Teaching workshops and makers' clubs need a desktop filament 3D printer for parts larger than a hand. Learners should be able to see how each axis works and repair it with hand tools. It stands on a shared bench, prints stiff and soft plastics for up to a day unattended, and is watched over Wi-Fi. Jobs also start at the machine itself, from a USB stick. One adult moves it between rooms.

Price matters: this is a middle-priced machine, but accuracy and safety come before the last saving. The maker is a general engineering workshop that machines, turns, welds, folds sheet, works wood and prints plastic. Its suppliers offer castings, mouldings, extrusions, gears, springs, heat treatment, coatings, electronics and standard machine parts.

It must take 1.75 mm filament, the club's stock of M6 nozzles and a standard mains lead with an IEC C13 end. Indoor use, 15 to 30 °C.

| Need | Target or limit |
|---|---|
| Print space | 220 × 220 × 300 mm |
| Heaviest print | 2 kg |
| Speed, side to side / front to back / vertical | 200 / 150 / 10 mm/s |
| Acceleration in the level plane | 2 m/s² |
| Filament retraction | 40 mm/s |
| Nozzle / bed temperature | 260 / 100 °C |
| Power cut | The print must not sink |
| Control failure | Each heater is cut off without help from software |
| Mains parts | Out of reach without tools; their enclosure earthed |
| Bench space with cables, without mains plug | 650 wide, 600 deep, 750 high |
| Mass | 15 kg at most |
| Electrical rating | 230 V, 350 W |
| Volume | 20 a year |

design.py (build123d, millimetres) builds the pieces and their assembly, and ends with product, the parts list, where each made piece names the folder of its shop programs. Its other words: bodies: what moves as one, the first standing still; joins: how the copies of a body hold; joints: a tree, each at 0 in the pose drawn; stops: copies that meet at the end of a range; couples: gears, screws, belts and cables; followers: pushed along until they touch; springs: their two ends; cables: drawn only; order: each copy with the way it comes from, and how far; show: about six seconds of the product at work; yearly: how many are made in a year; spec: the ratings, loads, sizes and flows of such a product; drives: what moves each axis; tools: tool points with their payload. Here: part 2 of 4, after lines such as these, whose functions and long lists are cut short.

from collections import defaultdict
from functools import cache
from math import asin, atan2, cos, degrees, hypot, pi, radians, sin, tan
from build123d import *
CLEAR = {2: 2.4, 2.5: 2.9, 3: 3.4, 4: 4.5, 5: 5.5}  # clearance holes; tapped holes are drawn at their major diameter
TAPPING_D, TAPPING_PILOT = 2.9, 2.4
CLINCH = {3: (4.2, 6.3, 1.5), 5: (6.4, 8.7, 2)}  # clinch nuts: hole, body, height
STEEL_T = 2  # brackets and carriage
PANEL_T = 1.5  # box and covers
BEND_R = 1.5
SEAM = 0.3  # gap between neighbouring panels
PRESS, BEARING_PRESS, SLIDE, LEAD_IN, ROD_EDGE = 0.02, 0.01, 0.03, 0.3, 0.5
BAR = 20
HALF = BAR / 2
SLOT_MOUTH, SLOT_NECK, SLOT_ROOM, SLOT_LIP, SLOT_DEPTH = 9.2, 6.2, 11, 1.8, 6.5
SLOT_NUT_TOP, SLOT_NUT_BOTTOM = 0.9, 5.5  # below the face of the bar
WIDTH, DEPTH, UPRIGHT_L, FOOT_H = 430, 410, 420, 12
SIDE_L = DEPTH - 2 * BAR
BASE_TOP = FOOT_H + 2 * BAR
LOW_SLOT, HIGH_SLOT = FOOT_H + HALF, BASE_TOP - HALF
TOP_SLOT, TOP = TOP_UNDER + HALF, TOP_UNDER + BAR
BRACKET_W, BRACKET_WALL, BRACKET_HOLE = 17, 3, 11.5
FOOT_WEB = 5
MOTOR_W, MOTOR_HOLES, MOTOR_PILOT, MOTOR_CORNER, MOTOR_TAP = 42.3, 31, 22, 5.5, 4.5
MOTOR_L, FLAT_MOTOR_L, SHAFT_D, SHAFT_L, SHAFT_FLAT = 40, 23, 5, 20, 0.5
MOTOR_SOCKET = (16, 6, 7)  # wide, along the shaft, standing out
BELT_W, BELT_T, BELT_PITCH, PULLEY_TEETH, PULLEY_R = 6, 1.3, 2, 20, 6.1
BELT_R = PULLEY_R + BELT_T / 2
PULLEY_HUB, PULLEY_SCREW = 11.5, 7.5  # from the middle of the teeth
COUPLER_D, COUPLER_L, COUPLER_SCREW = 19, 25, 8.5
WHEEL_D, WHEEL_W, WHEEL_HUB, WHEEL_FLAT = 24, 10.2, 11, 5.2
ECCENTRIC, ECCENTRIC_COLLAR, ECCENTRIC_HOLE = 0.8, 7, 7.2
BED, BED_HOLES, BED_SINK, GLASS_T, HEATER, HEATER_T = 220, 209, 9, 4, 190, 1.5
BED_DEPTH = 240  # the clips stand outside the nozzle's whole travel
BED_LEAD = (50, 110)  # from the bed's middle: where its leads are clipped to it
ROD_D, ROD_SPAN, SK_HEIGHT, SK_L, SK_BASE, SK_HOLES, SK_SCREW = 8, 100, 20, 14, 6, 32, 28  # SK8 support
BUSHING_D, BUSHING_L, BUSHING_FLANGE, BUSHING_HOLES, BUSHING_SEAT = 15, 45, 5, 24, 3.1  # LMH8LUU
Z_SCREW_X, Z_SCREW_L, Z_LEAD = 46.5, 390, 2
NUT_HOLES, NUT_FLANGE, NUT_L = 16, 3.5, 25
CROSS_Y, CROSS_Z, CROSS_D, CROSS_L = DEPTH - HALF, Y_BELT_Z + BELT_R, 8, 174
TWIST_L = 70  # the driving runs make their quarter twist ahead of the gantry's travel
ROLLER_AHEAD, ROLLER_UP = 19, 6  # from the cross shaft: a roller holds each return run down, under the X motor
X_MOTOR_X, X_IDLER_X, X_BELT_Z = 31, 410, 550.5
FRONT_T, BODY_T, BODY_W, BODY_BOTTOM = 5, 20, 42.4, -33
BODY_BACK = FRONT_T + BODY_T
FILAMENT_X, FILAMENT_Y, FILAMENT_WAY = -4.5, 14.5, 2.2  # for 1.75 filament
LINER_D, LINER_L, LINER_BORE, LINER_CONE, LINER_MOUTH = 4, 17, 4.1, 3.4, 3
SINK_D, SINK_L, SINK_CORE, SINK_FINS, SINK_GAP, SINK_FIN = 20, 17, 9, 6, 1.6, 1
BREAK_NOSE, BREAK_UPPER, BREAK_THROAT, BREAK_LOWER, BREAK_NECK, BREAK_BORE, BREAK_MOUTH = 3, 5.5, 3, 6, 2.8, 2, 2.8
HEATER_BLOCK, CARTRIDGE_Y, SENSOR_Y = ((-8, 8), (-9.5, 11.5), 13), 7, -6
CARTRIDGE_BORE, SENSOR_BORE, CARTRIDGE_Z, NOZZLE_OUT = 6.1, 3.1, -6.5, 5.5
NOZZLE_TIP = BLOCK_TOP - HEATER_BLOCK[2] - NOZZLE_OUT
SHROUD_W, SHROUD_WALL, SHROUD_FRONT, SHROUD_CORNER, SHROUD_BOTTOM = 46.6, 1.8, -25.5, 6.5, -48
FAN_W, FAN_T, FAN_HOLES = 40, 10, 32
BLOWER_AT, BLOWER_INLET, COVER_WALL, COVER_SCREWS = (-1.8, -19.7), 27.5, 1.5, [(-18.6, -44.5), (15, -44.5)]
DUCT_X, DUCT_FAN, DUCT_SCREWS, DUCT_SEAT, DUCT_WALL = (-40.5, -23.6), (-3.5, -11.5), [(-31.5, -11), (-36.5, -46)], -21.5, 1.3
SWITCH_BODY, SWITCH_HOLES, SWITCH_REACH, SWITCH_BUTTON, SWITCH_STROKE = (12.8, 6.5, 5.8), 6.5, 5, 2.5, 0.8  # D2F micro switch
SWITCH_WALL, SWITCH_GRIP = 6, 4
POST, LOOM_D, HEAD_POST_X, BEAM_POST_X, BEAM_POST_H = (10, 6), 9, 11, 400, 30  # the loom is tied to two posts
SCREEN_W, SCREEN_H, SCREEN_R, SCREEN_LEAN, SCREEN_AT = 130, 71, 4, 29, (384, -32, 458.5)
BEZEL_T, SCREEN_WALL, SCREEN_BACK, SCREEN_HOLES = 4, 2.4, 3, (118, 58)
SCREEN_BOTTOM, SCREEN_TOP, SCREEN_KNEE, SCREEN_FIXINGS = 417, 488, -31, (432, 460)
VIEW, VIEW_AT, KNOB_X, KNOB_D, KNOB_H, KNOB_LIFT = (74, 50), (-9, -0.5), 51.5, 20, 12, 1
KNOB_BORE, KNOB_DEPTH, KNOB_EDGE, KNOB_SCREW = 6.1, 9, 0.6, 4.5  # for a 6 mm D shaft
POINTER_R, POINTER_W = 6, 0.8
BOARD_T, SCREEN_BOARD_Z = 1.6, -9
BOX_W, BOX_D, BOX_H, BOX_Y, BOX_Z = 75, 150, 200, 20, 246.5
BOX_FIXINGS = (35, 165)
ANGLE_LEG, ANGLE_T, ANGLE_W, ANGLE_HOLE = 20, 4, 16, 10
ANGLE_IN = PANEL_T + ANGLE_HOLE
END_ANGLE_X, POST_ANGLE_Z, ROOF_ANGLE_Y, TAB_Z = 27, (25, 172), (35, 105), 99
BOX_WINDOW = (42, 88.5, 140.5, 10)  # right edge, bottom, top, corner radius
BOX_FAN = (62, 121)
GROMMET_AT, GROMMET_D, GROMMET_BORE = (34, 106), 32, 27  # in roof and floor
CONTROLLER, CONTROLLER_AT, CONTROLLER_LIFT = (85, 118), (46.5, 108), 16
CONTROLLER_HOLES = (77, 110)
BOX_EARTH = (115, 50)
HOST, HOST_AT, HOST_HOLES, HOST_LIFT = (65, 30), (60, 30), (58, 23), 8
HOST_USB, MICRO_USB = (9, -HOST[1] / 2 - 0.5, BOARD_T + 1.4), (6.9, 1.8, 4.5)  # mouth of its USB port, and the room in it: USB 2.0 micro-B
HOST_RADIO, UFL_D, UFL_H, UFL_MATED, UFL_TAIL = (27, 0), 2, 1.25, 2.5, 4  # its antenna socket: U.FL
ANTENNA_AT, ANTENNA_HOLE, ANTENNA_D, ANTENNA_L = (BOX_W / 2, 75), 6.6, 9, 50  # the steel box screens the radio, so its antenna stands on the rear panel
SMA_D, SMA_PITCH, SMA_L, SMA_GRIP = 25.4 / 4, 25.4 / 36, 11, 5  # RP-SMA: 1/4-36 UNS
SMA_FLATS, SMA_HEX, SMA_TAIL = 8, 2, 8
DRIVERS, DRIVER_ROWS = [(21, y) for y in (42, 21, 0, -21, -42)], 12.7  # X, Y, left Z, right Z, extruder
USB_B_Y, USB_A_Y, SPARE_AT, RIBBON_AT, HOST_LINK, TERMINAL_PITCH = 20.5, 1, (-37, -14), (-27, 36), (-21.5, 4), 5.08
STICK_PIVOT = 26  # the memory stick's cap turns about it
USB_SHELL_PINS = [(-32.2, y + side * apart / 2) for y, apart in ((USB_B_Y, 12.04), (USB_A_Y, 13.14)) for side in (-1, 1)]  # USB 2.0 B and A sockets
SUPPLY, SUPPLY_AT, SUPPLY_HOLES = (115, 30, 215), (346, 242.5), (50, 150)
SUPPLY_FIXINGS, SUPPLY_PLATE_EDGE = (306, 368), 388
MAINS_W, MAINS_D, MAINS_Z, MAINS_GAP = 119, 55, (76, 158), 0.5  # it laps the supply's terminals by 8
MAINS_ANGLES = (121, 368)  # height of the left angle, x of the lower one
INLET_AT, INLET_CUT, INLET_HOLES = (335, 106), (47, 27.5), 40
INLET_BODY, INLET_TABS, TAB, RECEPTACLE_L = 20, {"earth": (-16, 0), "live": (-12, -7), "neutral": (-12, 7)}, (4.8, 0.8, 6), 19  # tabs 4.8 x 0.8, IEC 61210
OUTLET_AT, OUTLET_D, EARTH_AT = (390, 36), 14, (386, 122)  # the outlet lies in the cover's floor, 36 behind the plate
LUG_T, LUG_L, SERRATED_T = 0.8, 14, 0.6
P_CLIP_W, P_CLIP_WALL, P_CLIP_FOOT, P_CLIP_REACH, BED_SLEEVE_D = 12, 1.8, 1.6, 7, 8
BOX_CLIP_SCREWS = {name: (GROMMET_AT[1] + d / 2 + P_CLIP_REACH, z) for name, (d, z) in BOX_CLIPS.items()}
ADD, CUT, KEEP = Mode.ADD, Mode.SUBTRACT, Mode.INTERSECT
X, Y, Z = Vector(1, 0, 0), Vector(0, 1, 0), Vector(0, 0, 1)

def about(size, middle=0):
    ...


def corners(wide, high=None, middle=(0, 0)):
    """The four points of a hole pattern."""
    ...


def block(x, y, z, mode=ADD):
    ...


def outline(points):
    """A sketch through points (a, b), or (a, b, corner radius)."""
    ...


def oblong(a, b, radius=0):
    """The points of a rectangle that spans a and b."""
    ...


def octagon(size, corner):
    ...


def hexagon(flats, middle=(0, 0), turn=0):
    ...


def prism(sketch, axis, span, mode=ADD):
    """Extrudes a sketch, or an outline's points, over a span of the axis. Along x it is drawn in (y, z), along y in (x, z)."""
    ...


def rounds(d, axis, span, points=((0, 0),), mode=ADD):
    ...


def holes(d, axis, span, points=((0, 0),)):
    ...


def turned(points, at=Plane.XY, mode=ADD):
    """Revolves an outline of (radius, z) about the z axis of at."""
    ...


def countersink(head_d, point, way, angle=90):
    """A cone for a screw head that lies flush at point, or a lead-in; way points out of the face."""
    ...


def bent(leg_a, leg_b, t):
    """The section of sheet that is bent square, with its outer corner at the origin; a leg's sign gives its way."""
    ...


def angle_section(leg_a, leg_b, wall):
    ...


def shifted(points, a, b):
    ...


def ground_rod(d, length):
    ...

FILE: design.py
@cache
def make_blower_cover():
    """Holds the blower against the shroud, and aims its air under the heater block at the nozzle's tip, from 7 away from the sock."""
    (x, z), room = BLOWER_AT, FAN_W + 0.3
    wide, front, low = room + 2 * COVER_WALL, SHROUD_FRONT - FAN_T - COVER_WALL, z - FAN_W / 2
    with BuildPart() as cover:
        prism(oblong(about(wide, x), (SHROUD_BOTTOM - 1, z + wide / 2), 1.5), "y", (front, SHROUD_FRONT))
        chamfer(cover.faces().sort_by(Axis.Y)[0].edges(), 0.6)
        prism([(front, SHROUD_BOTTOM + 1), (front, -54), (-14, -65.5), (-7.5, NOZZLE_TIP + 3.5), (-3.5, -60.7), (SHROUD_FRONT + 2, SHROUD_BOTTOM - 0.4), (SHROUD_FRONT, SHROUD_BOTTOM - 0.4), (SHROUD_FRONT, SHROUD_BOTTOM + 1)], "x", about(30, x))
        block(about(room, x), (front + COVER_WALL, SHROUD_FRONT), (low, low + room), CUT)
        prism([(front + COVER_WALL, low), (front + COVER_WALL, -53), (-13.6, -64.2), (-2, NOZZLE_TIP + 2.9), (1, -65.1), (SHROUD_FRONT - 1.4, -48.4), (SHROUD_FRONT - 1.4, low)], "x", about(27, x), CUT)
        holes(BLOWER_INLET, "y", (front, front + COVER_WALL), [BLOWER_AT])
        block((x, x + wide / 2), (front + 2.5, SHROUD_FRONT - 1.5), (low + 2, low + room - 0.5), CUT)  # slit for the blower's lead
        holes(TAPPING_PILOT, "y", (SHROUD_FRONT - 9, SHROUD_FRONT), COVER_SCREWS)
    return cover.part


@cache
def make_fan_duct():
    """Takes all of the side fan's air and turns it on to the whole width of the heat sink; a vent blows some under the motor."""
    (left, right), (y, z), wall = DUCT_X, DUCT_FAN, DUCT_WALL
    (front, rear), top, bottom = about(FAN_W + 1, y), z + FAN_W / 2 + 0.5, BODY_BOTTOM - SINK_L
    nose, back, fan_screws = FILAMENT_X - SINK_D / 2 - 1, BODY_BACK - SEAM, corners(FAN_HOLES, middle=DUCT_FAN)[1:3]
    roofs = ((rear + 1, BODY_BOTTOM - SEAM), (back, -35.5))  # the nose steps down under the wheel's screw
    with BuildPart() as air:
        block((left + 2, right - wall), (DUCT_SEAT + wall, rear - wall), (bottom + wall, top - wall))
        rounds(FAN_W - 2, "x", (left, left + 2), [DUCT_FAN])
        for end, roof in roofs:
            prism([(right - 7, -9), (right - wall, -7), (nose, 4.5), (nose, end - wall), (right, end - wall), (right - 7, rear - 2)], "z", (bottom + wall, roof - wall))
        block((right - wall, right), (-18, -2), (-27, -19))  # the vent
        block((-30 - wall, right), (FILAMENT_Y - 5.5 - wall, rear), (4 - wall, top), CUT)
        block((left, left + 8), (front, DUCT_SEAT + 2 * wall), (bottom, -41), CUT)
        holes(6.2, "y", (front, rear), DUCT_SCREWS)  # the screws clamp through these tubes
        block((left, DUCT_SCREWS[1][0] + 3), (front, rear), (bottom, DUCT_SCREWS[1][1]), CUT)
        holes(7, "x", (left, left + 8), fan_screws)
    with BuildPart() as duct:
        block(DUCT_X, (front, rear), (bottom, top))
        for end, roof in roofs:
            prism([(right, -7.5), (nose, 2.3), (nose, end), (right - 0.6, end), (right - 7.5, rear - 0.5)], "z", (bottom, roof))
        rounds(8, "y", (rear, BODY_BACK), DUCT_SCREWS[:1])
        rounds(7, "y", (rear, BODY_BACK), DUCT_SCREWS[1:])
        prism(oblong((left + 4, right + 1), (-30, -1), 1), "y", (front, DUCT_SEAT), CUT)  # the window with its screw
        block((left, left + 7.5), (front, DUCT_SEAT), (bottom, bottom + 7.5), CUT)
        block((-30, right), (FILAMENT_Y - 5.5, rear), (4, top), CUT)  # room for the lever
        add(air.part, mode=CUT)
        holes(CLEAR[3], "y", (front, BODY_BACK), DUCT_SCREWS)
        holes(TAPPING_PILOT, "x", (left, left + 8), fan_screws)
    return duct.part


# ---- Screen; bezel and board are drawn about the middle of the leaning face
SCREEN_FACE = Plane(SCREEN_AT, x_dir=X, z_dir=(0, -cos(radians(SCREEN_LEAN)), sin(radians(SCREEN_LEAN))))


@cache
def make_screen_bezel():
    with BuildPart() as bezel:
        prism(oblong(about(SCREEN_W), about(SCREEN_H), SCREEN_R), "z", (-BEZEL_T, 0))
        prism(oblong(about(VIEW[0], VIEW_AT[0]), about(VIEW[1], VIEW_AT[1])), "z", (-BEZEL_T, 0), CUT)
        face = bezel.faces().sort_by(Axis.Z)[-1]
        chamfer(face.inner_wires()[0].edges(), 1.5)
        chamfer(bezel.faces().sort_by(Axis.Z)[-1].outer_wire().edges(), 0.8)
        block(about(85, VIEW_AT[0]), about(56, VIEW_AT[1]), (-BEZEL_T, -2), CUT)  # seat of the panel
        rounds(7, "z", (SCREEN_BOARD_Z, -BEZEL_T), corners(*SCREEN_HOLES))
        holes(CLEAR[3], "z", (SCREEN_BOARD_Z, 0), corners(*SCREEN_HOLES))
        holes(8, "z", (-BEZEL_T, 0), [(KNOB_X, 0)])
    return bezel.part


@cache
def make_screen_housing():
    """A wedge, drawn about the point of the frame's front face behind the middle of the screen."""
    _, y, z = SCREEN_AT
    face = Plane((0, y, 0), x_dir=X, z_dir=SCREEN_FACE.z_dir)
    rim, seat = face.offset(-BEZEL_T), face.offset(SCREEN_BOARD_Z - BOARD_T)
    bottom, top = SCREEN_BOTTOM - z, SCREEN_TOP - z
    sections = [rim * outline(oblong(about(SCREEN_W), about(SCREEN_H), SCREEN_R))]
    for low, high in ((Vector(0, SCREEN_KNEE, bottom), Vector(0, -5, top)), (Vector(0, 0, bottom), Vector(0, 0, top))):
        sections.append(Plane((low + high) / 2, x_dir=X, z_dir=X.cross(high - low)) * outline(oblong(about(SCREEN_W), about((high - low).length), SCREEN_R)))
    with BuildPart() as room:
        extrude(rim * outline(oblong(about(SCREEN_W - 2 * SCREEN_WALL), about(SCREEN_H - 2 * SCREEN_WALL), 2)), amount=60, dir=-face.z_dir)
        for a, b in corners(*SCREEN_HOLES):
            extrude(seat * outline(oblong(about(18, a + 5 * a / abs(a)), about(18, b + 5 * b / abs(b)), 3)), amount=60, dir=-face.z_dir, mode=CUT)
        block(about(SCREEN_W), (2 * y, -SCREEN_BACK), (bottom + SCREEN_WALL, top), KEEP)
    with BuildPart() as housing:
        loft(sections, ruled=True)
        add(room.part, mode=CUT)
        with Locations(seat):
            with Locations(*corners(*SCREEN_HOLES)):
                Hole(2, 6.2)  # heat-set inserts M3
        holes(CLEAR[5], "y", (-SCREEN_BACK, 0), [(WIDTH - HALF - SCREEN_AT[0], h - z) for h in SCREEN_FIXINGS])
        prism(oblong((48, 58), (-6, 12), 2), "y", (-SCREEN_BACK, 0), CUT)  # way of the ribbon
    return housing.part


@cache
def make_knob():
    with BuildPart() as knob:
        rounds(KNOB_D, "z", (0, KNOB_H))
        chamfer(knob.edges().sort_by(Axis.Z)[-1], KNOB_EDGE)
        holes(KNOB_BORE, "z", (0, KNOB_DEPTH))
        holes(3, "y", (-KNOB_D / 2, 0), [(0, KNOB_SCREW)])
        prism([(0, KNOB_H - POINTER_W / 2), (POINTER_W / 2, KNOB_H), (-POINTER_W / 2, KNOB_H)], "y", (-KNOB_D / 2, -POINTER_R), CUT)  # the engraved pointer
        countersink(POINTER_W, (0, -POINTER_R, KNOB_H), Z)
    return knob.part


# ---- Electronics box; its panels are drawn about its lower, inner, front corner
END_ROWS, ROOF_ROWS = (ANGLE_IN, BOX_D - ANGLE_IN), (ANGLE_IN, BOX_H - ANGLE_IN)
COVER_ROW = BOX_W - ANGLE_IN


@cache
def make_box_tray():
    t, r = PANEL_T, BEND_R
    with BuildPart() as tray:
        prism([(0, 0, r + t), (BOX_W, 0), (BOX_W, t), (t, t, r), (t, BOX_H - t, r), (BOX_W, BOX_H - t), (BOX_W, BOX_H), (0, BOX_H, r + t)], "y", (0, BOX_D))
        prism([(0, 5), (0, BOX_H - 5), (-BOX_Y, BOX_H - 5, 2), (-BOX_Y, 5, 2)], "x", (0, t))  # the lip on the upright
        holes(CLEAR[5], "x", (0, t), [(HALF - BOX_Y, z) for z in BOX_FIXINGS])
        holes(4.2, "x", (0, t), corners(*CONTROLLER_HOLES, CONTROLLER_AT) + corners(*HOST_HOLES, HOST_AT))  # clinch standoffs
        holes(7.1, "x", (0, t), BOX_CLIP_SCREWS.values())
        holes(CLEAR[4], "x", (0, t), [BOX_EARTH])
        holes(CLEAR[5], "z", (0, BOX_H), [*[(END_ANGLE_X, y) for y in END_ROWS], *[(COVER_ROW, y) for y in ROOF_ANGLE_Y]])
        holes(GROMMET_D, "z", (0, BOX_H), [GROMMET_AT])
    return tray.part


def box_end(window):
    inner, low, high = PANEL_T + SEAM, PANEL_T + SEAM, BOX_H - PANEL_T - SEAM
    right, bottom, top, radius = BOX_WINDOW
    notch = [(inner, top), (right, top, radius), (right, bottom, radius), (inner, bottom)] if window else []
    with BuildPart() as panel:
        prism([(inner, low, 2), (BOX_W, low, 1), (BOX_W, high, 1), (inner, high, 2), *notch], "y", (0, PANEL_T))
        holes(CLEAR[5], "y", (0, PANEL_T), [*[(END_ANGLE_X, z) for z in ROOF_ROWS], *[(COVER_ROW, z) for z in POST_ANGLE_Z + (TAB_Z,) * window]])
        if not window:
            holes(ANTENNA_HOLE, "y", (0, PANEL_T), [ANTENNA_AT])
    return panel.part


@cache
def make_box_front():
    return box_end(window=True)


@cache
def make_box_rear():
    return box_end(window=False)


@cache
def make_box_cover():
    span, edge = (BOX_W - PANEL_T, BOX_W), PANEL_T + SEAM
    with BuildSketch() as grille:
        for outer, inner in ((19, 14), (11.5, 6.5)):
            Circle(outer)
            Circle(inner, mode=CUT)
        for angle in (45, 135):
            Rectangle(FAN_W, 3, rotation=angle, mode=CUT)
    with BuildPart() as cover:
        prism(oblong((edge, BOX_D - edge), (edge, BOX_H - edge), 1), "x", span)
        block(span, (0, 2 * PANEL_T + BEND_R + 1), about(ANGLE_W + 3, TAB_Z), CUT)
        prism(shifted(bent(-ANGLE_IN - 8, 8, PANEL_T), BOX_W, PANEL_T), "z", about(ANGLE_W, TAB_Z))  # tab behind the front panel
        holes(CLINCH[5][0], "y", (PANEL_T, 2 * PANEL_T), [(COVER_ROW, TAB_Z)])
        holes(CLEAR[5], "x", span, [*[(y, z) for y in END_ROWS for z in POST_ANGLE_Z], *[(y, z) for y in ROOF_ANGLE_Y for z in ROOF_ROWS]])
        holes(CLEAR[3], "x", span, corners(FAN_HOLES, middle=BOX_FAN)[::3])
        prism(Pos(*BOX_FAN) * grille.sketch, "x", span, CUT)
    return cover.part


@cache
def make_controller():
    """The bare board."""
    with BuildPart() as board:
        prism(oblong(about(CONTROLLER[0]), about(CONTROLLER[1]), 2), "z", (0, BOARD_T))
        holes(3.2, "z", (0, BOARD_T), corners(*CONTROLLER_HOLES))
        holes(2.3, "z", (0, BOARD_T), USB_SHELL_PINS)
    return board.part


@cache
def make_box_angle():
    with BuildPart() as angle:
        prism(angle_section(ANGLE_LEG, ANGLE_LEG, ANGLE_T), "y", about(ANGLE_W))
        holes(5, "z", (0, ANGLE_T), [(ANGLE_HOLE, 0)])
        holes(5, "x", (0, ANGLE_T), [(0, ANGLE_HOLE)])
    return angle.part


# ---- Supply; plate and cover are drawn about the floor under the supply's middle, on the rear rails' inner face
def on_supply(points):
    return shifted(points, -SUPPLY_AT[0], 0)


def supply_plate_outline():
    side, foot = MAINS_W / 2, SUPPLY_PLATE_EDGE - SUPPLY_AT[0]
    return [(-side, FOOT_H + 1, 2), (foot, FOOT_H + 1, 2), (foot, MAINS_Z[0], 2), (side, MAINS_Z[0], 2), (side, 360, 2), (foot, 380, 2), (foot, TOP - 1, 2), (-side, TOP - 1, 2)]


@cache
def make_supply_plate():
    """Its rim is broken 0.3 on both faces, and drawn square"""
    span, left = (-PANEL_T, 0), SUPPLY_AT[0] - MAINS_W / 2 + ANGLE_IN
    with BuildPart() as plate:
        prism(supply_plate_outline(), "y", span)
        holes(CLEAR[5], "y", span, on_supply([*[(x, z) for x in SUPPLY_FIXINGS for z in (LOW_SLOT, TOP_SLOT)], (left, MAINS_ANGLES[0]), (MAINS_ANGLES[1], MAINS_Z[0] + ANGLE_IN)]))
        holes(CLEAR[4], "y", span, on_supply([*corners(*SUPPLY_HOLES, SUPPLY_AT), EARTH_AT]))
    return plate.part


@cache
def make_mains_cover():
    """Shuts in the inlet and the supply's terminals."""
    t, r, side, (low, high) = PANEL_T, BEND_R, MAINS_W / 2, MAINS_Z
    back, relief = (MAINS_D - t, MAINS_D), t + r + 0.5
    with BuildPart() as cover:
        prism([(-side, SEAM), (-side + t, SEAM), (-side + t, back[0], r), (side - t, back[0], r), (side - t, SEAM), (side, SEAM), (side, MAINS_D, r + t), (-side, MAINS_D, r + t)], "z", (low + relief, high - relief))
        for x in ((-side, t - side), (side - t, side)):
            block(x, (SEAM, MAINS_D - relief), MAINS_Z)
        for z, up, edge in ((low, 1, SEAM), (high, -1, SUPPLY[1] + MAINS_GAP)):
            prism(shifted(bent(edge - MAINS_D, 8 * up, t), MAINS_D, z), "x", about(MAINS_W - 2 * relief))
            block(about(MAINS_W - 2 * (t + MAINS_GAP)), (edge, MAINS_D - relief), sorted((z, z + up * t)))
        prism(on_supply(oblong(about(INLET_CUT[0], INLET_AT[0]), about(INLET_CUT[1], INLET_AT[1]), 1)), "y", back, CUT)
        holes(CLEAR[3], "y", back, on_supply([(INLET_AT[0], z) for z in about(INLET_HOLES, INLET_AT[1])]))
        holes(OUTLET_D, "z", (low, low + t), on_supply([OUTLET_AT]))
        holes(CLEAR[4], "y", back, on_supply([EARTH_AT]))
        holes(CLEAR[5], "x", (-side, -side + t), [(ANGLE_HOLE, MAINS_ANGLES[0])])
        holes(CLEAR[5], "z", (low, low + t), on_supply([(MAINS_ANGLES[1], ANGLE_HOLE)]))
    return cover.part


# ---- Standard parts; a screw's origin is the face that bears on the work
def shank(d, length):
    return [(0, -length), (0.38 * d, -length), (d / 2, 0.12 * d - length), (d / 2, 0)]


@cache
def make_button_screw(d, length):
    head, high = 1.9 * d / 2, 0.55 * d
    with BuildPart() as screw:
        with BuildSketch(Plane.XZ):
            with BuildLine():
                Polyline((0.4 * head, high), (0, high), *shank(d, length), (head, 0), (head, 0.15 * high))
                ThreePointArc((head, 0.15 * high), (0.76 * head, 0.66 * high), (0.4 * head, high))
            make_face()
        revolve(axis=Axis.Z)
        prism(hexagon(0.6 * d), "z", (0.4 * high, high), CUT)
    return screw.part


@cache
def make_cap_screw(d, length):
    head = {2: 3.8, 2.5: 4.5, 3: 5.5, 4: 7, 5: 8.5}[d] / 2
    with BuildPart() as screw:
        turned([*shank(d, length), (head, 0), (head, 0.9 * d), (head - 0.08 * d, d), (0, d)])
        prism(hexagon(0.8 * d), "z", (0.45 * d, d), CUT)
    return screw.part


@cache
def make_countersunk_screw(d, length):
    with BuildPart() as screw:
        turned([*shank(d, length)[:3], (d / 2, -0.62 * d), (1.12 * d, 0), (0, 0)])
        prism(hexagon(0.63 * d), "z", (-0.44 * d, 0), CUT)
    return screw.part


@cache
def make_set_screw(d, length):
    with BuildPart() as screw:
        turned([*shank(d, length), (0, 0)])
        prism(hexagon(d / 2), "z", (-0.4 * length, 0), CUT)
    return screw.part


@cache
def make_tapping_screw(d, length):
    head, high = 0.95 * d, 0.83 * d
    with BuildPart() as screw:
        turned([(0, -length), (0.1 * d, -length), (d / 2, 0.8 * d - length), (d / 2, 0), (head, 0), (head, 0.58 * high), (0.65 * head, high), (0, high)])
    return screw.part


@cache
def make_thumb_screw():
    with BuildPart() as screw:
        turned([*shank(3, 8), (5, 0), (5, 4.5), (4.5, 5), (0, 5)])
        with PolarLocations(5.1, 20):
            Cylinder(0.4, 10, mode=CUT)
    return screw.part


NUTS = {2: (4, 1.6), 3: (5.5, 2.4), 4: (7, 3.2), 5: (8, 4.7)}  # across flats, high


@cache
def make_nut(d, collar=0):
    flats, high = NUTS[d]
    with BuildPart() as nut:
        prism(hexagon(flats), "z", (0, high))
        turned([(0, 0), (flats / 2, 0), (0.6 * flats, 0.08 * flats), (0.6 * flats, high - 0.08 * flats), (flats / 2, high), (0, high)], mode=KEEP)
        if collar:
            turned([(0, high), (0.47 * flats, high), (0.4 * flats, high + collar), (0, high + collar)])
        holes(d, "z", (0, high + collar))
    return nut.part


@cache
def make_ring(bore, outside, high):
    """Washers, bearing rings and tubes."""
    with BuildPart() as ring:
        turned(oblong((bore / 2, outside / 2), (0, high)))
    return ring.part


@cache
def make_insert():
    with BuildPart() as insert:
        turned(oblong((1.5, 2), (-4, 0)))
    return insert.part


@cache
def make_clinch_nut(d):
    hole, body, high = CLINCH[d]
    with BuildPart() as nut:
        turned([(d / 2, -0.9), (hole / 2, -0.9), (hole / 2, 0), (body / 2, 0), (body / 2, high), (d / 2, high)])
    return nut.part


@cache
def make_dowel(d, length, edge=0.3):
    with BuildPart() as pin:
        rounds(d, "z", (0, length))
        chamfer(pin.edges().filter_by(GeomType.CIRCLE), edge)
    return pin.part


@cache
def make_slot_nut():
    """M5 nut for slot 6, whose spring ball keeps it where it is put; z = 0 is the face of the bar, x runs along it."""
    side, ball = [(3.1, -SLOT_NUT_BOTTOM), (5, -3.6), (5, -SLOT_LIP), (2.9, -SLOT_LIP), (2.9, -SLOT_NUT_TOP)], 1.25
    with BuildPart() as nut:
        prism([*side, *[(-y, z) for y, z in side[::-1]]], "x", (-5, 7.5))
        with Locations((5, 0, ball - SLOT_DEPTH)):
            Sphere(ball)
        holes(5, "z", (-SLOT_NUT_BOTTOM, 0))
    return nut.part


@cache
def make_corner_bracket():
    with BuildPart() as bracket:
        prism([(0, 0), (BAR, 0), (BAR, BRACKET_WALL + 0.5), (BRACKET_WALL + 0.5, BAR), (0, BAR)], "y", about(BRACKET_W))
        block((BRACKET_WALL, BAR), about(BRACKET_W - 4.4), (BRACKET_WALL, BAR), CUT)
        holes(CLEAR[5], "z", (0, BRACKET_WALL), [(BRACKET_HOLE, 0)])
        holes(CLEAR[5], "x", (0, BRACKET_WALL), [(0, BRACKET_HOLE)])
    return bracket.part


@cache
def make_foot():
    with BuildPart() as foot:
        turned([(2.6, 0), (2.6, -FOOT_WEB), (5.2, -FOOT_WEB), (5.2, -FOOT_H), (7.5, -FOOT_H, 1), (9, 0)])
    return foot.part


@cache
def make_rod_support():
    """SK8: the base lies on z = 0, the rod runs along y."""
    with BuildPart() as support:
        prism([(-21, 0), (21, 0), (21, SK_BASE), (9, SK_BASE), (9, 33), (-9, 33), (-9, SK_BASE), (-21, SK_BASE)], "y", about(SK_L))
        holes(ROD_D, "y", about(SK_L), [(0, SK_HEIGHT)])
        block(about(1.5), about(SK_L), (SK_HEIGHT, 33), CUT)
        holes(CLEAR[5], "z", (0, SK_BASE), [(x, 0) for x in about(SK_HOLES)])
        holes(4, "x", (-9, 0), [(0, SK_SCREW)])
        holes(CLEAR[4], "x", (0, 9), [(0, SK_SCREW)])
        holes(7.5, "x", (5, 9), [(0, SK_SCREW)])
    return support.part


@cache
def make_ball_bushing():
    """LMH8LUU, with the top of its flange on z = 0."""
    screws = [(x, 0) for x in about(BUSHING_HOLES)]
    with BuildPart() as bushing:
        rounds(32, "z", (-BUSHING_FLANGE, 0))
        block(about(32), about(21), (-BUSHING_FLANGE, 0), KEEP)
        turned([(0, 0), (BUSHING_D / 2, 0), (BUSHING_D / 2, BUSHING_L - BUSHING_FLANGE - 0.5), (BUSHING_D / 2 - 0.5, BUSHING_L - BUSHING_FLANGE), (0, BUSHING_L - BUSHING_FLANGE)])
        holes(ROD_D + 0.04, "z", (-BUSHING_FLANGE, BUSHING_L))
        holes(CLEAR[3], "z", (-BUSHING_FLANGE, 0), screws)
        holes(6, "z", (-BUSHING_FLANGE, BUSHING_SEAT - BUSHING_FLANGE), screws)
    return bushing.part


@cache
def make_lead_screw():
    return ground_rod(8, Z_SCREW_L)

@cache
def make_lead_nut():
    """Tr8 anti-backlash nut, with the top of its flange on z = 0."""
    with BuildPart() as nut:
        turned([(4.02, 1.5), (4.02, -NUT_L), (7, -NUT_L), (7, -NUT_L + 4), (6, -NUT_L + 4), (6, -NUT_FLANGE), (11, -NUT_FLANGE), (11, 0), (5.1, 0), (5.1, 1.5)])
        holes(3, "z", (-NUT_FLANGE, 0), [(0, y) for y in about(NUT_HOLES)])
        holes(3, "z", (-NUT_FLANGE, 0), [(x, 0) for x in about(NUT_HOLES)])
    return nut.part


@cache
def make_coupler():
    """Bores 5 (below) and 8; its set screws lie toward +x and +y."""
    with BuildPart() as coupler:
        rounds(COUPLER_D, "z", about(COUPLER_L))
        chamfer(coupler.edges().filter_by(GeomType.CIRCLE), 0.5)
        for z in (-3, 0, 3):
            turned(oblong((COUPLER_D / 2 - 2, COUPLER_D / 2), about(0.6, z)), mode=CUT)  # the helical slit
        holes(SHAFT_D, "z", (-COUPLER_L / 2, 0))
        holes(8, "z", (0, COUPLER_L / 2))
        for axis in "xy":
            holes(4, axis, (0, COUPLER_D / 2), [(0, -COUPLER_SCREW), (0, COUPLER_SCREW)])
    return coupler.part


@cache
def make_pulley(bore):
    """GT2, 20 teeth, about the middle of its teeth; hub toward +z, set screws toward +x and +y."""
    with BuildPart() as pulley:
        turned([(bore / 2, -4.7), (8, -4.7), (8, -3.5), (PULLEY_R, -3.5), (PULLEY_R, 3.5), (8, 3.5), (8, PULLEY_HUB), (bore / 2, PULLEY_HUB)])
        with PolarLocations(PULLEY_R - 0.2, PULLEY_TEETH):
            Cylinder(0.55, 7, mode=CUT)
        for axis in "xy":
            holes(3, axis, (0, 8), [(0, PULLEY_SCREW)])
    return pulley.part


@cache
def make_idler_wheel():
    with BuildPart() as wheel:
        half = [(4.25, 4.2), (9, 4.2), (9, 3.4), (PULLEY_R, 3.4)]
        turned([*[(r, -z) for r, z in half], *half[::-1]])
    return wheel.part


@cache
def make_wheel_hub(wide):
    """The inner rings and shim of an idler or a V wheel."""
    with BuildPart() as hub:
        turned(oblong((2.52, 4.2), about(wide)))
    return hub.part


@cache
def make_v_wheel():
    with BuildPart() as wheel:
        half = [(4.25, WHEEL_W / 2 - 0.3), (8, WHEEL_W / 2 - 0.3), (8, WHEEL_W / 2), (WHEEL_D / 2 - (WHEEL_W - WHEEL_FLAT) / 2, WHEEL_W / 2), (WHEEL_D / 2, WHEEL_FLAT / 2)]
        turned([*[(r, -z) for r, z in half], *half[::-1]])
    return wheel.part


@cache
def make_eccentric_spacer(length):
    """About its bore, from the wheel up to the plate; the collar lies off toward +x."""
    with BuildPart() as eccentric:
        rounds(8, "z", (0, 1))
        prism(hexagon(10, (ECCENTRIC, 0)), "z", (1, length))
        rounds(ECCENTRIC_COLLAR, "z", (length, length + 1.8), [(ECCENTRIC, 0)])
        holes(5.05, "z", (0, length + 2))
    return eccentric.part


@cache
def make_x_belt():
    """About the motor pulley. All belts are cut lengths whose ends meet in their clamp; they are drawn closed and without teeth"""
    run = X_IDLER_X - X_MOTOR_X
    with BuildSketch() as loop:
        with Locations((run / 2, 0)):
            SlotCenterToCenter(run, 2 * (PULLEY_R + BELT_T))
            SlotCenterToCenter(run, 2 * PULLEY_R, mode=CUT)
    with BuildPart() as belt:
        prism(loop.sketch, "y", about(BELT_W))
    return belt.part


@cache
def make_y_belt(hand):
    """About the upright idler. The driving run twists to lie flat in line with the pulley; the return run twists on its straight way to the roller."""
    pulley, line, steps = Vector(CROSS_Y - HALF, BELT_R), hand * BELT_R, 8
    roller = pulley + (-ROLLER_AHEAD, ROLLER_UP)
    climb = degrees(asin(2 * BELT_R / hypot(ROLLER_AHEAD, ROLLER_UP)) - atan2(ROLLER_UP, ROLLER_AHEAD))
    strand = Plane.XZ * outline(oblong(about(BELT_T), about(BELT_W)))
    with BuildSketch() as front:
        Circle(PULLEY_R + BELT_T)
        Circle(PULLEY_R, mode=CUT)
        split(bisect_by=Plane.XZ)
    with BuildSketch() as rear:
        with BuildLine():
            for radius in about(BELT_T, BELT_R):
                under, over = CenterArc(roller, 2 * BELT_R - radius, -90, climb), CenterArc(pulley, radius, -90, 180 + climb)
                Line(under @ 1, over @ 1)
                Line(over @ 0, (TWIST_L, BELT_R - radius))
            Line((TWIST_L, -BELT_T / 2), (TWIST_L, BELT_T / 2))
            Line(roller - Y * PULLEY_R, roller - Y * (PULLEY_R + BELT_T))
        make_face()
    with BuildPart() as belt:
        prism(front.sketch, "z", about(BELT_W))
        for start, end in ((X * line, Vector(line, TWIST_L)), (X * -line, Vector(line, roller.X, ROLLER_UP))):
            loft([Pos(start + (end - start) * k / steps) * Rot(0, hand * 90 * k / steps, 0) * strand for k in range(steps + 1)])
        prism(rear.sketch, "x", about(BELT_W, line))
    return belt.part


@cache
def make_stepper(length):
    """NEMA 17, face on z = 0; the socket stands out toward -y."""
    wide, along, out = MOTOR_SOCKET
    cap = MOTOR_CORNER if length == FLAT_MOTOR_L else 4
    with BuildPart() as case:
        prism(octagon(MOTOR_W - 0.3, MOTOR_CORNER), "z", (-length, 0))
        for span in ((-8, 0), (-length, 9 - length)):
            prism(octagon(MOTOR_W, cap), "z", span)
        rounds(MOTOR_PILOT, "z", (0, 2))
        block(about(wide), (-MOTOR_W / 2 - out, -MOTOR_W / 2), (1 - length, 1 + along - length))
        block(about(wide - 2), (-MOTOR_W / 2 - out, -MOTOR_W / 2 - 1), (2 - length, along - length), CUT)
        holes(26.4, "z", (8 - length, -7))
        holes(SHAFT_D + 0.1, "z", (-length, 2))
        holes(9, "z", (-length, 1.5 - length))
        holes(3, "z", (-MOTOR_TAP, 0), corners(MOTOR_HOLES))
        holes(5.8, "z", (-length, 2.5 - length), corners(MOTOR_HOLES))
    return case.part


@cache
def make_stepper_screw():
    with BuildPart() as head:
        turned([(0, 0), (2.9, 0), (2.9, 1.3), (2, 2.3), (0, 2.3)])
        for x, y in ((3, 0.7), (0.7, 3)):
            block(about(x), about(y), (1, 2.3), CUT)
    return head.part


@cache
def make_rotor(length, tail=-1):
    """The flats lie toward +x."""
    with BuildPart() as rotor:
        rounds(SHAFT_D, "z", (-length - tail, SHAFT_L))
        rounds(26, "z", (8.5 - length, -7.5))
        block((SHAFT_D / 2 - SHAFT_FLAT, SHAFT_D), about(SHAFT_D), (5, SHAFT_L), CUT)
        if tail > 0:
            block((SHAFT_D / 2 - SHAFT_FLAT, SHAFT_D), about(SHAFT_D), (-length - tail, -length - 5), CUT)
    return rotor.part


@cache
def make_plug(wide, thick):
    """A keyed plug; z = 0 is the floor of its socket."""
    with BuildPart() as plug:
        block(about(wide), about(thick), (0, 7))
        block(about(wide + 1), about(thick), (7, 8))
        block((wide / 2 - 1, wide / 2), (thick / 2 - 1, thick / 2), (0, 6), CUT)
    return plug.part


@cache
def make_switch():
    """D2F micro switch about its holes, lying on z = 0; the button points toward +y."""
    long, high, thick = SWITCH_BODY
    with BuildPart() as switch:
        block(about(long), (SWITCH_REACH - high, SWITCH_REACH), (0, thick))
        block(about(1.5, -SWITCH_BUTTON), (SWITCH_REACH - 2 - SWITCH_STROKE, SWITCH_REACH), about(3.1, thick / 2), CUT)
        for x in (-5, 0, 5):
            block(about(0.9, x), (-4, -1.5), about(0.5, thick / 2))
        holes(2, "z", (0, thick), [(x, 0) for x in about(SWITCH_HOLES)])
    return switch.part


@cache
def make_switch_button():
    with BuildPart() as button:
        block(about(1.4, -SWITCH_BUTTON), (SWITCH_REACH - 2, SWITCH_REACH + SWITCH_STROKE), about(3, SWITCH_BODY[2] / 2))
    return button.part


@cache
def make_fan():
    """40 x 10 axial fan; it blows toward -z."""
    with BuildPart() as fan:
        prism(oblong(about(FAN_W), about(FAN_W), 3.5), "z", (0, FAN_T))
        holes(FAN_W - 2, "z", (0, FAN_T))
        rounds(20, "z", (0, FAN_T - 0.5))
        for angle in (0, 90):
            with Locations(Rot(0, 0, angle)):
                Box(FAN_W - 1, 2, 1.5, align=(Align.CENTER, Align.CENTER, Align.MIN))
        with Locations((0, 0, 5.5)):
            with PolarLocations(13.7, 7):
                Box(9, 9, 0.8, rotation=(35, 0, 0))
        holes(CLEAR[3], "z", (0, FAN_T), corners(FAN_HOLES))
    return fan.part


@cache
def make_blower():
    """40 x 10 blower: inlet toward +z, outlet toward -y."""
    with BuildPart() as blower:
        prism(oblong(about(FAN_W), about(FAN_W), 2), "z", (0, FAN_T))
        holes(35, "z", (1, FAN_T - 1))
        block(about(27), (-FAN_W / 2, 0), (1, FAN_T - 1), CUT)
        holes(BLOWER_INLET, "z", (1, FAN_T))
        turned([(0, 1), (16, 1), (16, 1.8), (8.5, 1.8), (8.5, FAN_T - 1.5), (7.8, FAN_T - 0.8), (0, FAN_T - 0.8)])
        with Locations((0, 0, 5)):
            with PolarLocations(13, 27):
                Box(5.5, 0.7, 6.6, rotation=(0, 0, 25))
    return blower.part


@cache
def make_filament_guide():
    with BuildPart() as tube:
        turned(oblong((1, LINER_D / 2), (0, LINER_L)))
        countersink(LINER_CONE, (0, 0, LINER_L), Z, 60)
    return tube.part


@cache
def make_nozzle():
    """V6 type: 12.5 long, M6, 7 across flats. It seats on the heat break; z = 0 is the foot of the block."""
    long = HEATER_BLOCK[2] - BREAK_LOWER
    with BuildPart() as nozzle:
        turned([(0, long), (0, -NOZZLE_OUT), (0.5, -NOZZLE_OUT), (2.5, 2 - NOZZLE_OUT), (2.5, 0), (3, 0), (3, long)])
        prism(hexagon(7), "z", (2 - NOZZLE_OUT, 5 - NOZZLE_OUT))
        turned([(0, long), (0, -NOZZLE_OUT), (0.2, -NOZZLE_OUT), (0.2, 0.6 - NOZZLE_OUT), (1, 1.8 - NOZZLE_OUT), (1, long)], mode=CUT)
    return nozzle.part


@cache
def make_sock():
    x, y, high = HEATER_BLOCK
    with BuildPart() as sock:
        block((x[0] - 1.2, x[1] + 1.2), (y[0] - 1.2, y[1] + 1.2), (-high - 1.2, 0))
        block(x, y, (-high, 0), CUT)
        holes(9, "z", (-high - 2, 0))
        block((0, x[1] + 2), (y[0] + 1, y[1] - 0.5), (CARTRIDGE_Z - 4, 0), CUT)
    return sock.part


@cache
def make_glass():
    with BuildPart() as glass:
        prism(oblong(about(BED), about(BED_DEPTH), 2), "z", (0, GLASS_T))
    return glass.part


@cache
def make_bed_heater():
    """With the pads of its leads, thermistor and thermal fuse."""
    with BuildPart() as heater:
        prism(oblong(about(HEATER), about(HEATER), 5), "z", (-HEATER_T, 0))
        block(about(24, BED_LEAD[0]), (HEATER / 2 - 20, HEATER / 2), (-8, -HEATER_T))
        block(about(12), about(12), (-3.5, -HEATER_T))
        block(about(18, 20), about(8, 70), (-5.5, -HEATER_T))
    return heater.part


@cache
def make_screen_board():
    back = SCREEN_BOARD_Z - BOARD_T
    with BuildPart() as board:
        prism(oblong(about(SCREEN_HOLES[0] + 6), about(SCREEN_HOLES[1] + 6), 2), "z", (back, SCREEN_BOARD_Z))
        holes(3.2, "z", (back, SCREEN_BOARD_Z), corners(*SCREEN_HOLES))
        block(about(12, KNOB_X), about(12), (SCREEN_BOARD_Z, -4.5))  # encoder
        rounds(7, "z", (-4.5, 0), [(KNOB_X, 0)])
        holes(6.05, "z", (-7, 0), [(KNOB_X, 0)])
        block((28, 48), (-14, -5), (back - 8, back))  # ribbon header
        block(about(14, -10), about(14, -5), (back - 1.6, back))
    return board.part


@cache
def make_screen_panel():
    with BuildPart() as panel:
        block(about(84, VIEW_AT[0]), about(55, VIEW_AT[1]), (SCREEN_BOARD_Z, -2.2))
    return panel.part


@cache
def make_encoder_shaft():
    with BuildPart() as shaft:
        rounds(6, "z", (-7, KNOB_LIFT + KNOB_DEPTH))
        block(about(6), (-3, -1.5), (KNOB_LIFT + 1, KNOB_LIFT + KNOB_DEPTH), CUT)
    return shaft.part


@cache
def make_driver_socket():
    """One row of eight ways."""
    with BuildPart() as strip:
        block(about(20.3), about(2.5), (0, 8.5))
        block(about(18), about(0.8), (2.5, 8.5), CUT)
    return strip.part


@cache
def make_socket(wide, thick):
    with BuildPart() as socket:
        block(about(wide + 2), about(thick + 2), (0, 7))
        block(about(wide), about(thick), (1, 7), CUT)
    return socket.part


@cache
def make_terminal():
    with BuildPart() as terminal:
        block(about(11), about(9), (0, 12))
        holes(3.6, "z", (9, 12), [(x, 0) for x in about(TERMINAL_PITCH)])
        holes(3, "y", (-4.5, 1), [(x, 4) for x in about(TERMINAL_PITCH)])
    return terminal.part


@cache
def make_stepper_driver():
    """Plug-in module with its heat sink."""
    with BuildPart() as driver:
        block(about(20), about(15.2), (0, BOARD_T))
        for side in about(DRIVER_ROWS):
            block(about(18), about(0.8, side), (-6, 0))  # rows of pins
        block(about(14), about(13), (BOARD_T, 12))
        for y in (-3.9, -1.3, 1.3, 3.9):
            block(about(14), about(1.4, y), (4, 12), CUT)
    return driver.part


@cache
def make_usb_b_socket():
    """Its mouth lies on x = 0."""
    with BuildPart() as socket:
        block((0, 16), about(12), (0, 11))
        prism([(-4.2, 1.5), (4.2, 1.5), (4.2, 7.5), (2.6, 9.3), (-2.6, 9.3), (-4.2, 7.5)], "x", (0, 9), CUT)
        block((1, 9), about(5), (3.8, 6.8))
    return socket.part


@cache
def make_usb_a_socket():
    with BuildPart() as socket:
        block((0, 14), about(13.2), (0, 9.5))
        block((0, 10), about(12), (4, 8.5), CUT)
    return socket.part


@cache
def make_memory_stick():
    with BuildPart() as stick:
        block((0, 10), about(12), (4, 8.5))
        prism([(0, -8.3), (0, 8.3), (-40, 8.3, 6), (-40, -8.3, 6)], "z", (2, 10.5))
        rounds(9.8, "z", (1.2, 11.3), [(-STICK_PIVOT, 0)])
    return stick.part


@cache
def make_stick_swivel():
    """The steel cap, swung out of the way."""
    with BuildPart() as swivel:
        prism([(8, 1.2), (8, 2), (-22, 2, 3), (-22, 10.5, 3), (8, 10.5), (8, 11.3), (-22.8, 11.3, 3.8), (-22.8, 1.2, 3.8)], "y", about(16.6))
        prism([(8, -8.3, 8), (8, 8.3, 8), (-23, 8.3), (-23, -8.3)], "z", (0, 12), KEEP)
        holes(10, "z", (0, 12))
        prism(oblong(about(6), about(2.2, 6.25), 1), "x", (-23, -20), CUT)  # eye for a lanyard
    return swivel.part


@cache
def make_host_board():
    with BuildPart() as board:
        prism(oblong(about(HOST[0]), about(HOST[1]), 3), "z", (0, BOARD_T))
        holes(2.75, "z", (0, BOARD_T), corners(*HOST_HOLES))
        block(about(15, -6), about(15, -1), (BOARD_T, BOARD_T + 1.4))
        block(about(12, 12), about(12), (BOARD_T, BOARD_T + 1.8))
        block(about(50), about(5, 11.5), (BOARD_T, BOARD_T + 8))
        rounds(UFL_D, "z", (BOARD_T, BOARD_T + UFL_H), [HOST_RADIO])
        (x, y, z), (wide, thick, deep) = HOST_USB, MICRO_USB
        block(about(wide + 1, x), (y, y + deep + 1), about(thick + 1, z))
        block(about(wide, x), (y, y + deep), about(thick, z), CUT)
    return board.part


@cache
def make_usb_plug():
    """Angled micro-B plug, about the mouth of its socket; the lead leaves toward +z."""
    wide, thick, deep = MICRO_USB
    with BuildPart() as plug:
        block(about(wide), (-1, deep), about(thick))
        prism(oblong(about(11), (-9, -1), 2), "z", (-3.5, 10))
    return plug.part


@cache
def make_antenna_plug():
    """U.FL, about the foot of its socket; the lead leaves toward +x."""
    with BuildPart() as plug:
        rounds(UFL_D + 1, "z", (0.4, UFL_MATED))
        block((0, UFL_TAIL), about(1.8), (0.7, UFL_MATED))
        holes(UFL_D, "z", (0, UFL_H))
    return plug.part


@cache
def make_antenna_jack():
    """RP-SMA bulkhead jack; its hexagon bears on the inside of the panel, at z = 0."""
    with BuildPart() as jack:
        turned([(0, 0), (SMA_D / 2, 0), (SMA_D / 2, SMA_L - ROD_EDGE), (SMA_D / 2 - ROD_EDGE, SMA_L), (0, SMA_L)])
        prism(hexagon(SMA_FLATS), "z", (-SMA_HEX, 0))
        rounds(3.5, "z", (-SMA_TAIL, -SMA_HEX))
    return jack.part


@cache
def make_antenna_nut():
    with BuildPart() as nut:
        prism(hexagon(SMA_FLATS), "z", (0, SMA_HEX))
        holes(SMA_D, "z", (0, SMA_HEX))
    return nut.part


@cache
def make_antenna():
    """A stub with a fluted grip; z = 0 is the mouth of its thread."""
    with BuildPart() as antenna:
        turned([(0, 0), (ANTENNA_D / 2, 0), (ANTENNA_D / 2, 12), (ANTENNA_D / 2 - 1, ANTENNA_L, 3), (0, ANTENNA_L)])
        with PolarLocations(ANTENNA_D / 2 + 0.1, 16):
            Cylinder(0.4, 16, mode=CUT)
        holes(SMA_D, "z", (0, SMA_GRIP))
    return antenna.part


@cache
def make_power_supply():
    """Its base lies on y = 0; the terminals are at the lower end."""
    wide, thick, long = SUPPLY
    with BuildPart() as supply:
        block(about(wide), (0, thick), about(long))
        block(about(wide - 3), (6, thick), (-long / 2, 15 - long / 2), CUT)
        block(about(88), (6, 20), (2 - long / 2, 15 - long / 2))
        holes(6.5, "y", (18, 20), [(9.5 * k, 8 - long / 2) for k in range(-4, 5)])
        holes(4, "y", (0, 5), corners(*SUPPLY_HOLES))
        for radius in (12, 18, 24):
            turned(oblong((radius, radius + 3.5), (-2, 0)), Plane((15, thick, 55), z_dir=Y), CUT)  # fan grille
        for k in range(-5, 6):
            block(about(3, 8 * k), (thick - 2, thick), (-80, -55), CUT)
    return supply.part


@cache
def make_mains_inlet():
    """IEC C14 with fuse drawer and rocker; the panel's outside is z = 0."""
    with BuildPart() as inlet:
        prism([(-29, -16, 2), (-8, -16), (0, -26, 4), (8, -16), (29, -16, 2), (29, 16, 2), (8, 16), (0, 26, 4), (-8, 16), (-29, 16, 2)], "z", (0, 2.5))
        prism(oblong(about(INLET_CUT[0] - 0.4), about(INLET_CUT[1] - 0.4), 1), "z", (-INLET_BODY, 0))
        prism([(-22, -8), (-18, -12), (-5.5, -12), (-5.5, 12), (-18, 12), (-22, 8)], "z", (-14, 2.5), CUT)
        for x, y in INLET_TABS.values():
            block(about(4, x), about(2, y), (-14, 0))
            block(about(TAB[0], x), about(TAB[1], y), (-INLET_BODY - TAB[2], -INLET_BODY))
        block((-3, 5), about(22), (2.5, 3.5))
        prism([(-9, 2.5), (9, 2.5), (9, 6), (-9, 3.5)], "x", (9, 21))
        holes(CLEAR[3], "z", (0, 2.5), [(0, y) for y in about(INLET_HOLES)])
    return inlet.part


@cache
def make_receptacle():
    """Fully insulated; z = 0 is its mouth."""
    with BuildPart() as receptacle:
        prism(oblong(about(7.4), about(4.4), 1), "z", (0, RECEPTACLE_L / 2))
        rounds(4, "z", (RECEPTACLE_L / 2, RECEPTACLE_L))
        block(about(TAB[0]), about(TAB[1]), (0, TAB[2]), CUT)
    return receptacle.part


@cache
def make_p_clip(d):
    """About its M4 screw, with its foot on z = 0; the loom runs along y."""
    centre, span = [(d / 2 + P_CLIP_REACH, d / 2 + P_CLIP_WALL)], about(P_CLIP_W)
    with BuildPart() as clip:
        prism([(-P_CLIP_W / 2, span[0], 5), (centre[0][0], span[0]), (centre[0][0], span[1]), (-P_CLIP_W / 2, span[1], 5)], "z", (0, P_CLIP_FOOT))
        rounds(d + 2 * P_CLIP_WALL, "y", span, centre)
        holes(d, "y", span, centre)
        holes(CLEAR[4], "z", (0, P_CLIP_FOOT))
    return clip.part


@cache
def make_grommet(hole, bore):
    """For a panel from z = 0 to its thickness."""
    with BuildPart() as grommet:
        turned([(bore / 2, -1.5), (hole / 2 + 2, -1.5), (hole / 2 + 2, 0), (hole / 2, 0), (hole / 2, PANEL_T), (hole / 2 + 2, PANEL_T), (hole / 2 + 2, PANEL_T + 1.5), (bore / 2, PANEL_T + 1.5)])
    return grommet.part


@cache
def make_earth_lug(d):
    with BuildPart() as lug:
        rounds(2 * d, "z", (0, LUG_T))
        block((0, LUG_L), about(4), (0, LUG_T))
        rounds(4, "x", (LUG_L / 2, LUG_L), [(0, 2)])
        holes(d + 0.3, "z", (0, LUG_T))
    return lug.part


@cache
def make_post_tie():
    """Round a post, whose front face is y = 0, and the loom in front of it."""
    def loop(t):
        side, wide = POST[0] / 2 + t, LOOM_D / 2 + t
        return [(-wide, -LOOM_D - t, wide - 0.5), (wide, -LOOM_D - t, wide - 0.5), (wide, -1), (side, 0), (side, POST[1] + t), (-side, POST[1] + t), (-side, 0), (-wide, -1)]
    with BuildPart() as tie:
        prism(loop(1), "z", about(2.5))
        prism(loop(0), "z", about(2.5), CUT)
    return tie.part


@cache
def make_beam_tie():
    """Round the beam, whose middle is the origin, and the lead on its +y side."""
    def loop(t):
        side = HALF + t
        return [(-side, -side, 1 + t), (side, -side, 1 + t), (side + 3.5, -2, 2 + t), (side + 3.5, 2, 2 + t), (side, side, 1 + t), (-side, side, 1 + t)]
    with BuildPart() as tie:
        prism(loop(0.8), "x", about(2.5))
        prism(loop(0), "x", about(2.5), CUT)
    return tie.part


@cache
def make_cable_tie(bulge):
    """Round a bottom rail, whose middle is the origin, and what lies along its +x side."""
    def loop(t):
        side, high = HALF + t, BAR + t
        return [(-side, -high, 1 + t), (side, -high, 1 + t), (side + bulge, -10, 4 + t), (side + bulge, 14, 4 + t), (side, high, 1 + t), (-side, high, 1 + t)]
    with BuildPart() as tie:
        prism(loop(1), "y", about(3.6))
        prism(loop(0), "y", about(3.6), CUT)
        block((HALF - 4, HALF + 1), about(5.5), (BAR + 0.5, BAR + 5))
    return tie.part


# ---- Places, bodies and order of assembly, from the floor up
places, bodies = defaultdict(list), defaultdict(list, frame=[])
order, joins, joints, couples, loading = [], [], [], [], {}
SIDES = {"left": 1, "right": -1}  # the way into the frame


def put(name, at, body="frame"):
    """Places the next copy of a piece and gives its name."""
    places[name].append(at if isinstance(at, Location) else Pos(at))
    bodies[body].append(f"{name}-{len(places[name])}")
    return bodies[body][-1]


def facing(point, z, x=None):
    return Location(Plane(point, x_dir=x, z_dir=z))


def across(x, inward):
    """x on the left side of the frame, or its mirror image on the right."""
    return x if inward > 0 else WIDTH - x


def bring(way, travel, *copies):
    return {"put": list(copies), "from": tuple(Vector(way).normalized()), "travel": travel}


def routed(step, *moves):
    """The same step, coming in by several straight moves; they are listed from its place outward."""
    return {"put": step["put"], "path": [tuple(Vector(move)) for move in moves]}


def first(*copies):
    return {"put": list(copies)}


def group(name, steps, way, travel):
    return [{"group": name, "steps": steps}, bring(way, travel, "@" + name)]


def screws(kind, d, length, points, way, body="frame"):
    return bring(way, length + 16, *[put(f"{kind} M{d}x{length}", facing(p, way), body) for p in points])


def slip(name, points, way, travel=10, body="frame"):
    """Nuts, washers and spacers that stand on points."""
    return bring(way, travel, *[put(name, facing(p, way), body) for p in points])


def join(how, base, *copies):
    joins.extend([copy, base, how] for copy in copies)


def bar(name, start, along, up, length, body="frame"):
    """A profile; its slot nuts are slid to their places before it is fitted, and their spring balls keep them there."""
    copy = put(name, facing(start, along, up.cross(along)), body)
    loading[copy] = [first(copy), bring(along, length)]
    return copy


def slot_nuts(rail, points, way, body="frame"):
    step = loading[rail][1]
    step["put"] += [put("Slot nut M5", facing(p, way, step["from"]), body) for p in points]


def slot_screws(rail, points, way, grip, length, body="frame", kind="Button screw"):
    """M5 screws through grip into slot nuts; points lie on the face of the profile."""
    slot_nuts(rail, points, way, body)
    return screws(kind, 5, length, [Vector(p) + way * grip for p in points], way, body)


def bracket(corner, a, rail_a, b, rail_b):
    """A cast bracket with one leg along a on rail_a, the other along b on rail_b."""
    corner = Vector(corner)
    return [bring(a + b, 15, put("Corner bracket", facing(corner, b, a))),
            slot_screws(rail_a, [corner + a * BRACKET_HOLE], b, BRACKET_WALL, 8),
            slot_screws(rail_b, [corner + b * BRACKET_HOLE], a, BRACKET_WALL, 8)]


def hinge(name, on, at, axis, **more):
    joints.append({"name": name, "type": "hinge", "on": on, "moves": name, "at": tuple(Vector(at)), "axis": tuple(axis), **more})


def stepper(name, at, body, spins, flat):
    """Case, rotor and tie screws of a motor; flat is the way that the shaft's flat looks."""
    face, length = Plane(at), FLAT_MOTOR_L if name == "Extruder motor" else MOTOR_L
    hinge(spins, body, face.origin, face.z_dir)
    return [put(name, at, body), put(name + " rotor", facing(face.origin, face.z_dir, flat), spins),
            *[put(name + " tie screw", at * facing((x, y, 2.5 - length), -Z), body) for x, y in corners(MOTOR_HOLES)]]


motor_plugs = {}


def motor_plug(name, motor, at, length=MOTOR_L, body="frame"):
    seat = at * facing((0, -MOTOR_W / 2 - 1, 1 + MOTOR_SOCKET[1] / 2 - length), -Y, X)
    plug = put("Motor plug", seat, body)
    join("press", motor, plug)  # its friction lock holds it
    motor_plugs[name] = Plane(seat).offset(8)
    return bring(Plane(seat).z_dir, 8, plug)


def motor_screws(at, body="frame"):
    face = Plane(at)
    return screws("Cap screw", 3, 6, [face.from_local_coords((x, y, STEEL_T)) for x, y in corners(MOTOR_HOLES)], face.z_dir, body)


def set_screws(d, length, point, axis, way, shaft_d, body, flat=0):
    """The two of a hub, square to each other; the first bears on the shaft's flat, if it has one. They go in with thread lock."""
    return [screws("Set screw", d, length, [point + out * (shaft_d / 2 - sunk + length)], out, body) for out, sunk in ((way, flat), (axis.cross(way), 0))]


def coupler(middle, axis, flat, body):
    return [bring(axis, 20, put("Coupler", facing(middle, axis, flat), body)), *set_screws(4, 6, middle - axis * COUPLER_SCREW, axis, flat, SHAFT_D, body, SHAFT_FLAT)]


def coupler_screws(middle, axis, flat, body):
    return set_screws(4, 5, middle + axis * COUPLER_SCREW, axis, flat, CROSS_D, body)


def idler(name, at, axis, body):
    hinge(name, body, at, axis)
    return put("Idler", facing(at, axis), name), put("Idler hub", facing(at, axis), body)


def v_wheel(name, at, axis, body, rail, slide):
    hinge(name, body, at, axis)
    wheel = put("V wheel", facing(at, axis), name)
    couples.append({"follows": name, "drive": slide, "between": [wheel, rail], "friction": True})
    return wheel, put("V wheel hub", facing(at, axis), body)


def home_switch(name, at, body="frame"):
    """A switch and its button, which its own spring holds out."""
    joints.append({"name": name, "type": "slide", "on": body, "moves": name, "at": tuple(at.position), "axis": tuple(-Plane(at).y_dir), "range": [0, SWITCH_STROKE]})
    return put("Home switch", at, body), put("Home switch button", at, name)


def switch_screws(at, through, along):
    """M2 through holder and switch, with nuts."""
    holes_at = [at + along * side for side in about(SWITCH_HOLES)]
    return [screws("Cap screw", 2, 12, [p - through * SWITCH_GRIP for p in holes_at], -through), slip("Nut M2", [p + through * SWITCH_BODY[2] for p in holes_at], through, 4)]


def clinch(panel, d, points, way, body="frame"):
    nuts = slip(f"Clinch nut M{d}", points, way, 5, body)
    join("press", panel, *nuts["put"])
    return nuts


def bearing(name, at, outer_body, inner_body):
    return put(name + " outer ring", at, outer_body), put(name + " inner ring", at, inner_body)


def dog(kind, rail, point, way, length, body="frame"):
    """A screw that a slide runs up against; it is jammed on the floor of the slot."""
    return slot_screws(rail, [point], way, length - SLOT_DEPTH, length, body, kind)


clip_middles = {}


def p_clip(name, d, screw, out, way, body="frame"):
    """Its foot lies at the screw, and its loop toward way."""
    clip_middles[name] = screw + way * (d / 2 + P_CLIP_REACH) + out * (d / 2 + P_CLIP_WALL)
    return bring(out, 10, put(name + " clip", facing(screw, out, way), body))


# Frame
ENDS = {"front": (HALF, Y), "rear": (DEPTH - HALF, -Y)}
base_rails = {end: bar("Base rail", (0, y, FOOT_H + BAR), X, Z, WIDTH) for end, (y, _) in ENDS.items()}
base_sides = {side: bar("Base side rail", (across(HALF, s), BAR, FOOT_H + BAR), Y, Z, SIDE_L) for side, s in SIDES.items()}
uprights = {(side, end): bar("Upright", (across(HALF, s), y, BASE_TOP), Z, Y, UPRIGHT_L) for side, s in SIDES.items() for end, (y, _) in ENDS.items()}
top_rails = {end: bar("Top rail", (0, y, TOP_SLOT), X, Z, WIDTH) for end, (y, _) in ENDS.items()}
top_sides = {side: bar("Top side rail", (across(HALF, s), BAR, TOP_SLOT), Y, Z, SIDE_L) for side, s in SIDES.items()}
CORNERS = [(side, s, end, y, inward) for side, s in SIDES.items() for end, (y, inward) in ENDS.items()]

for rail in (base_rails["front"], *base_sides.values(), base_rails["rear"]):
    order += group(rail.replace("-", " "), loading[rail], Z, 45)
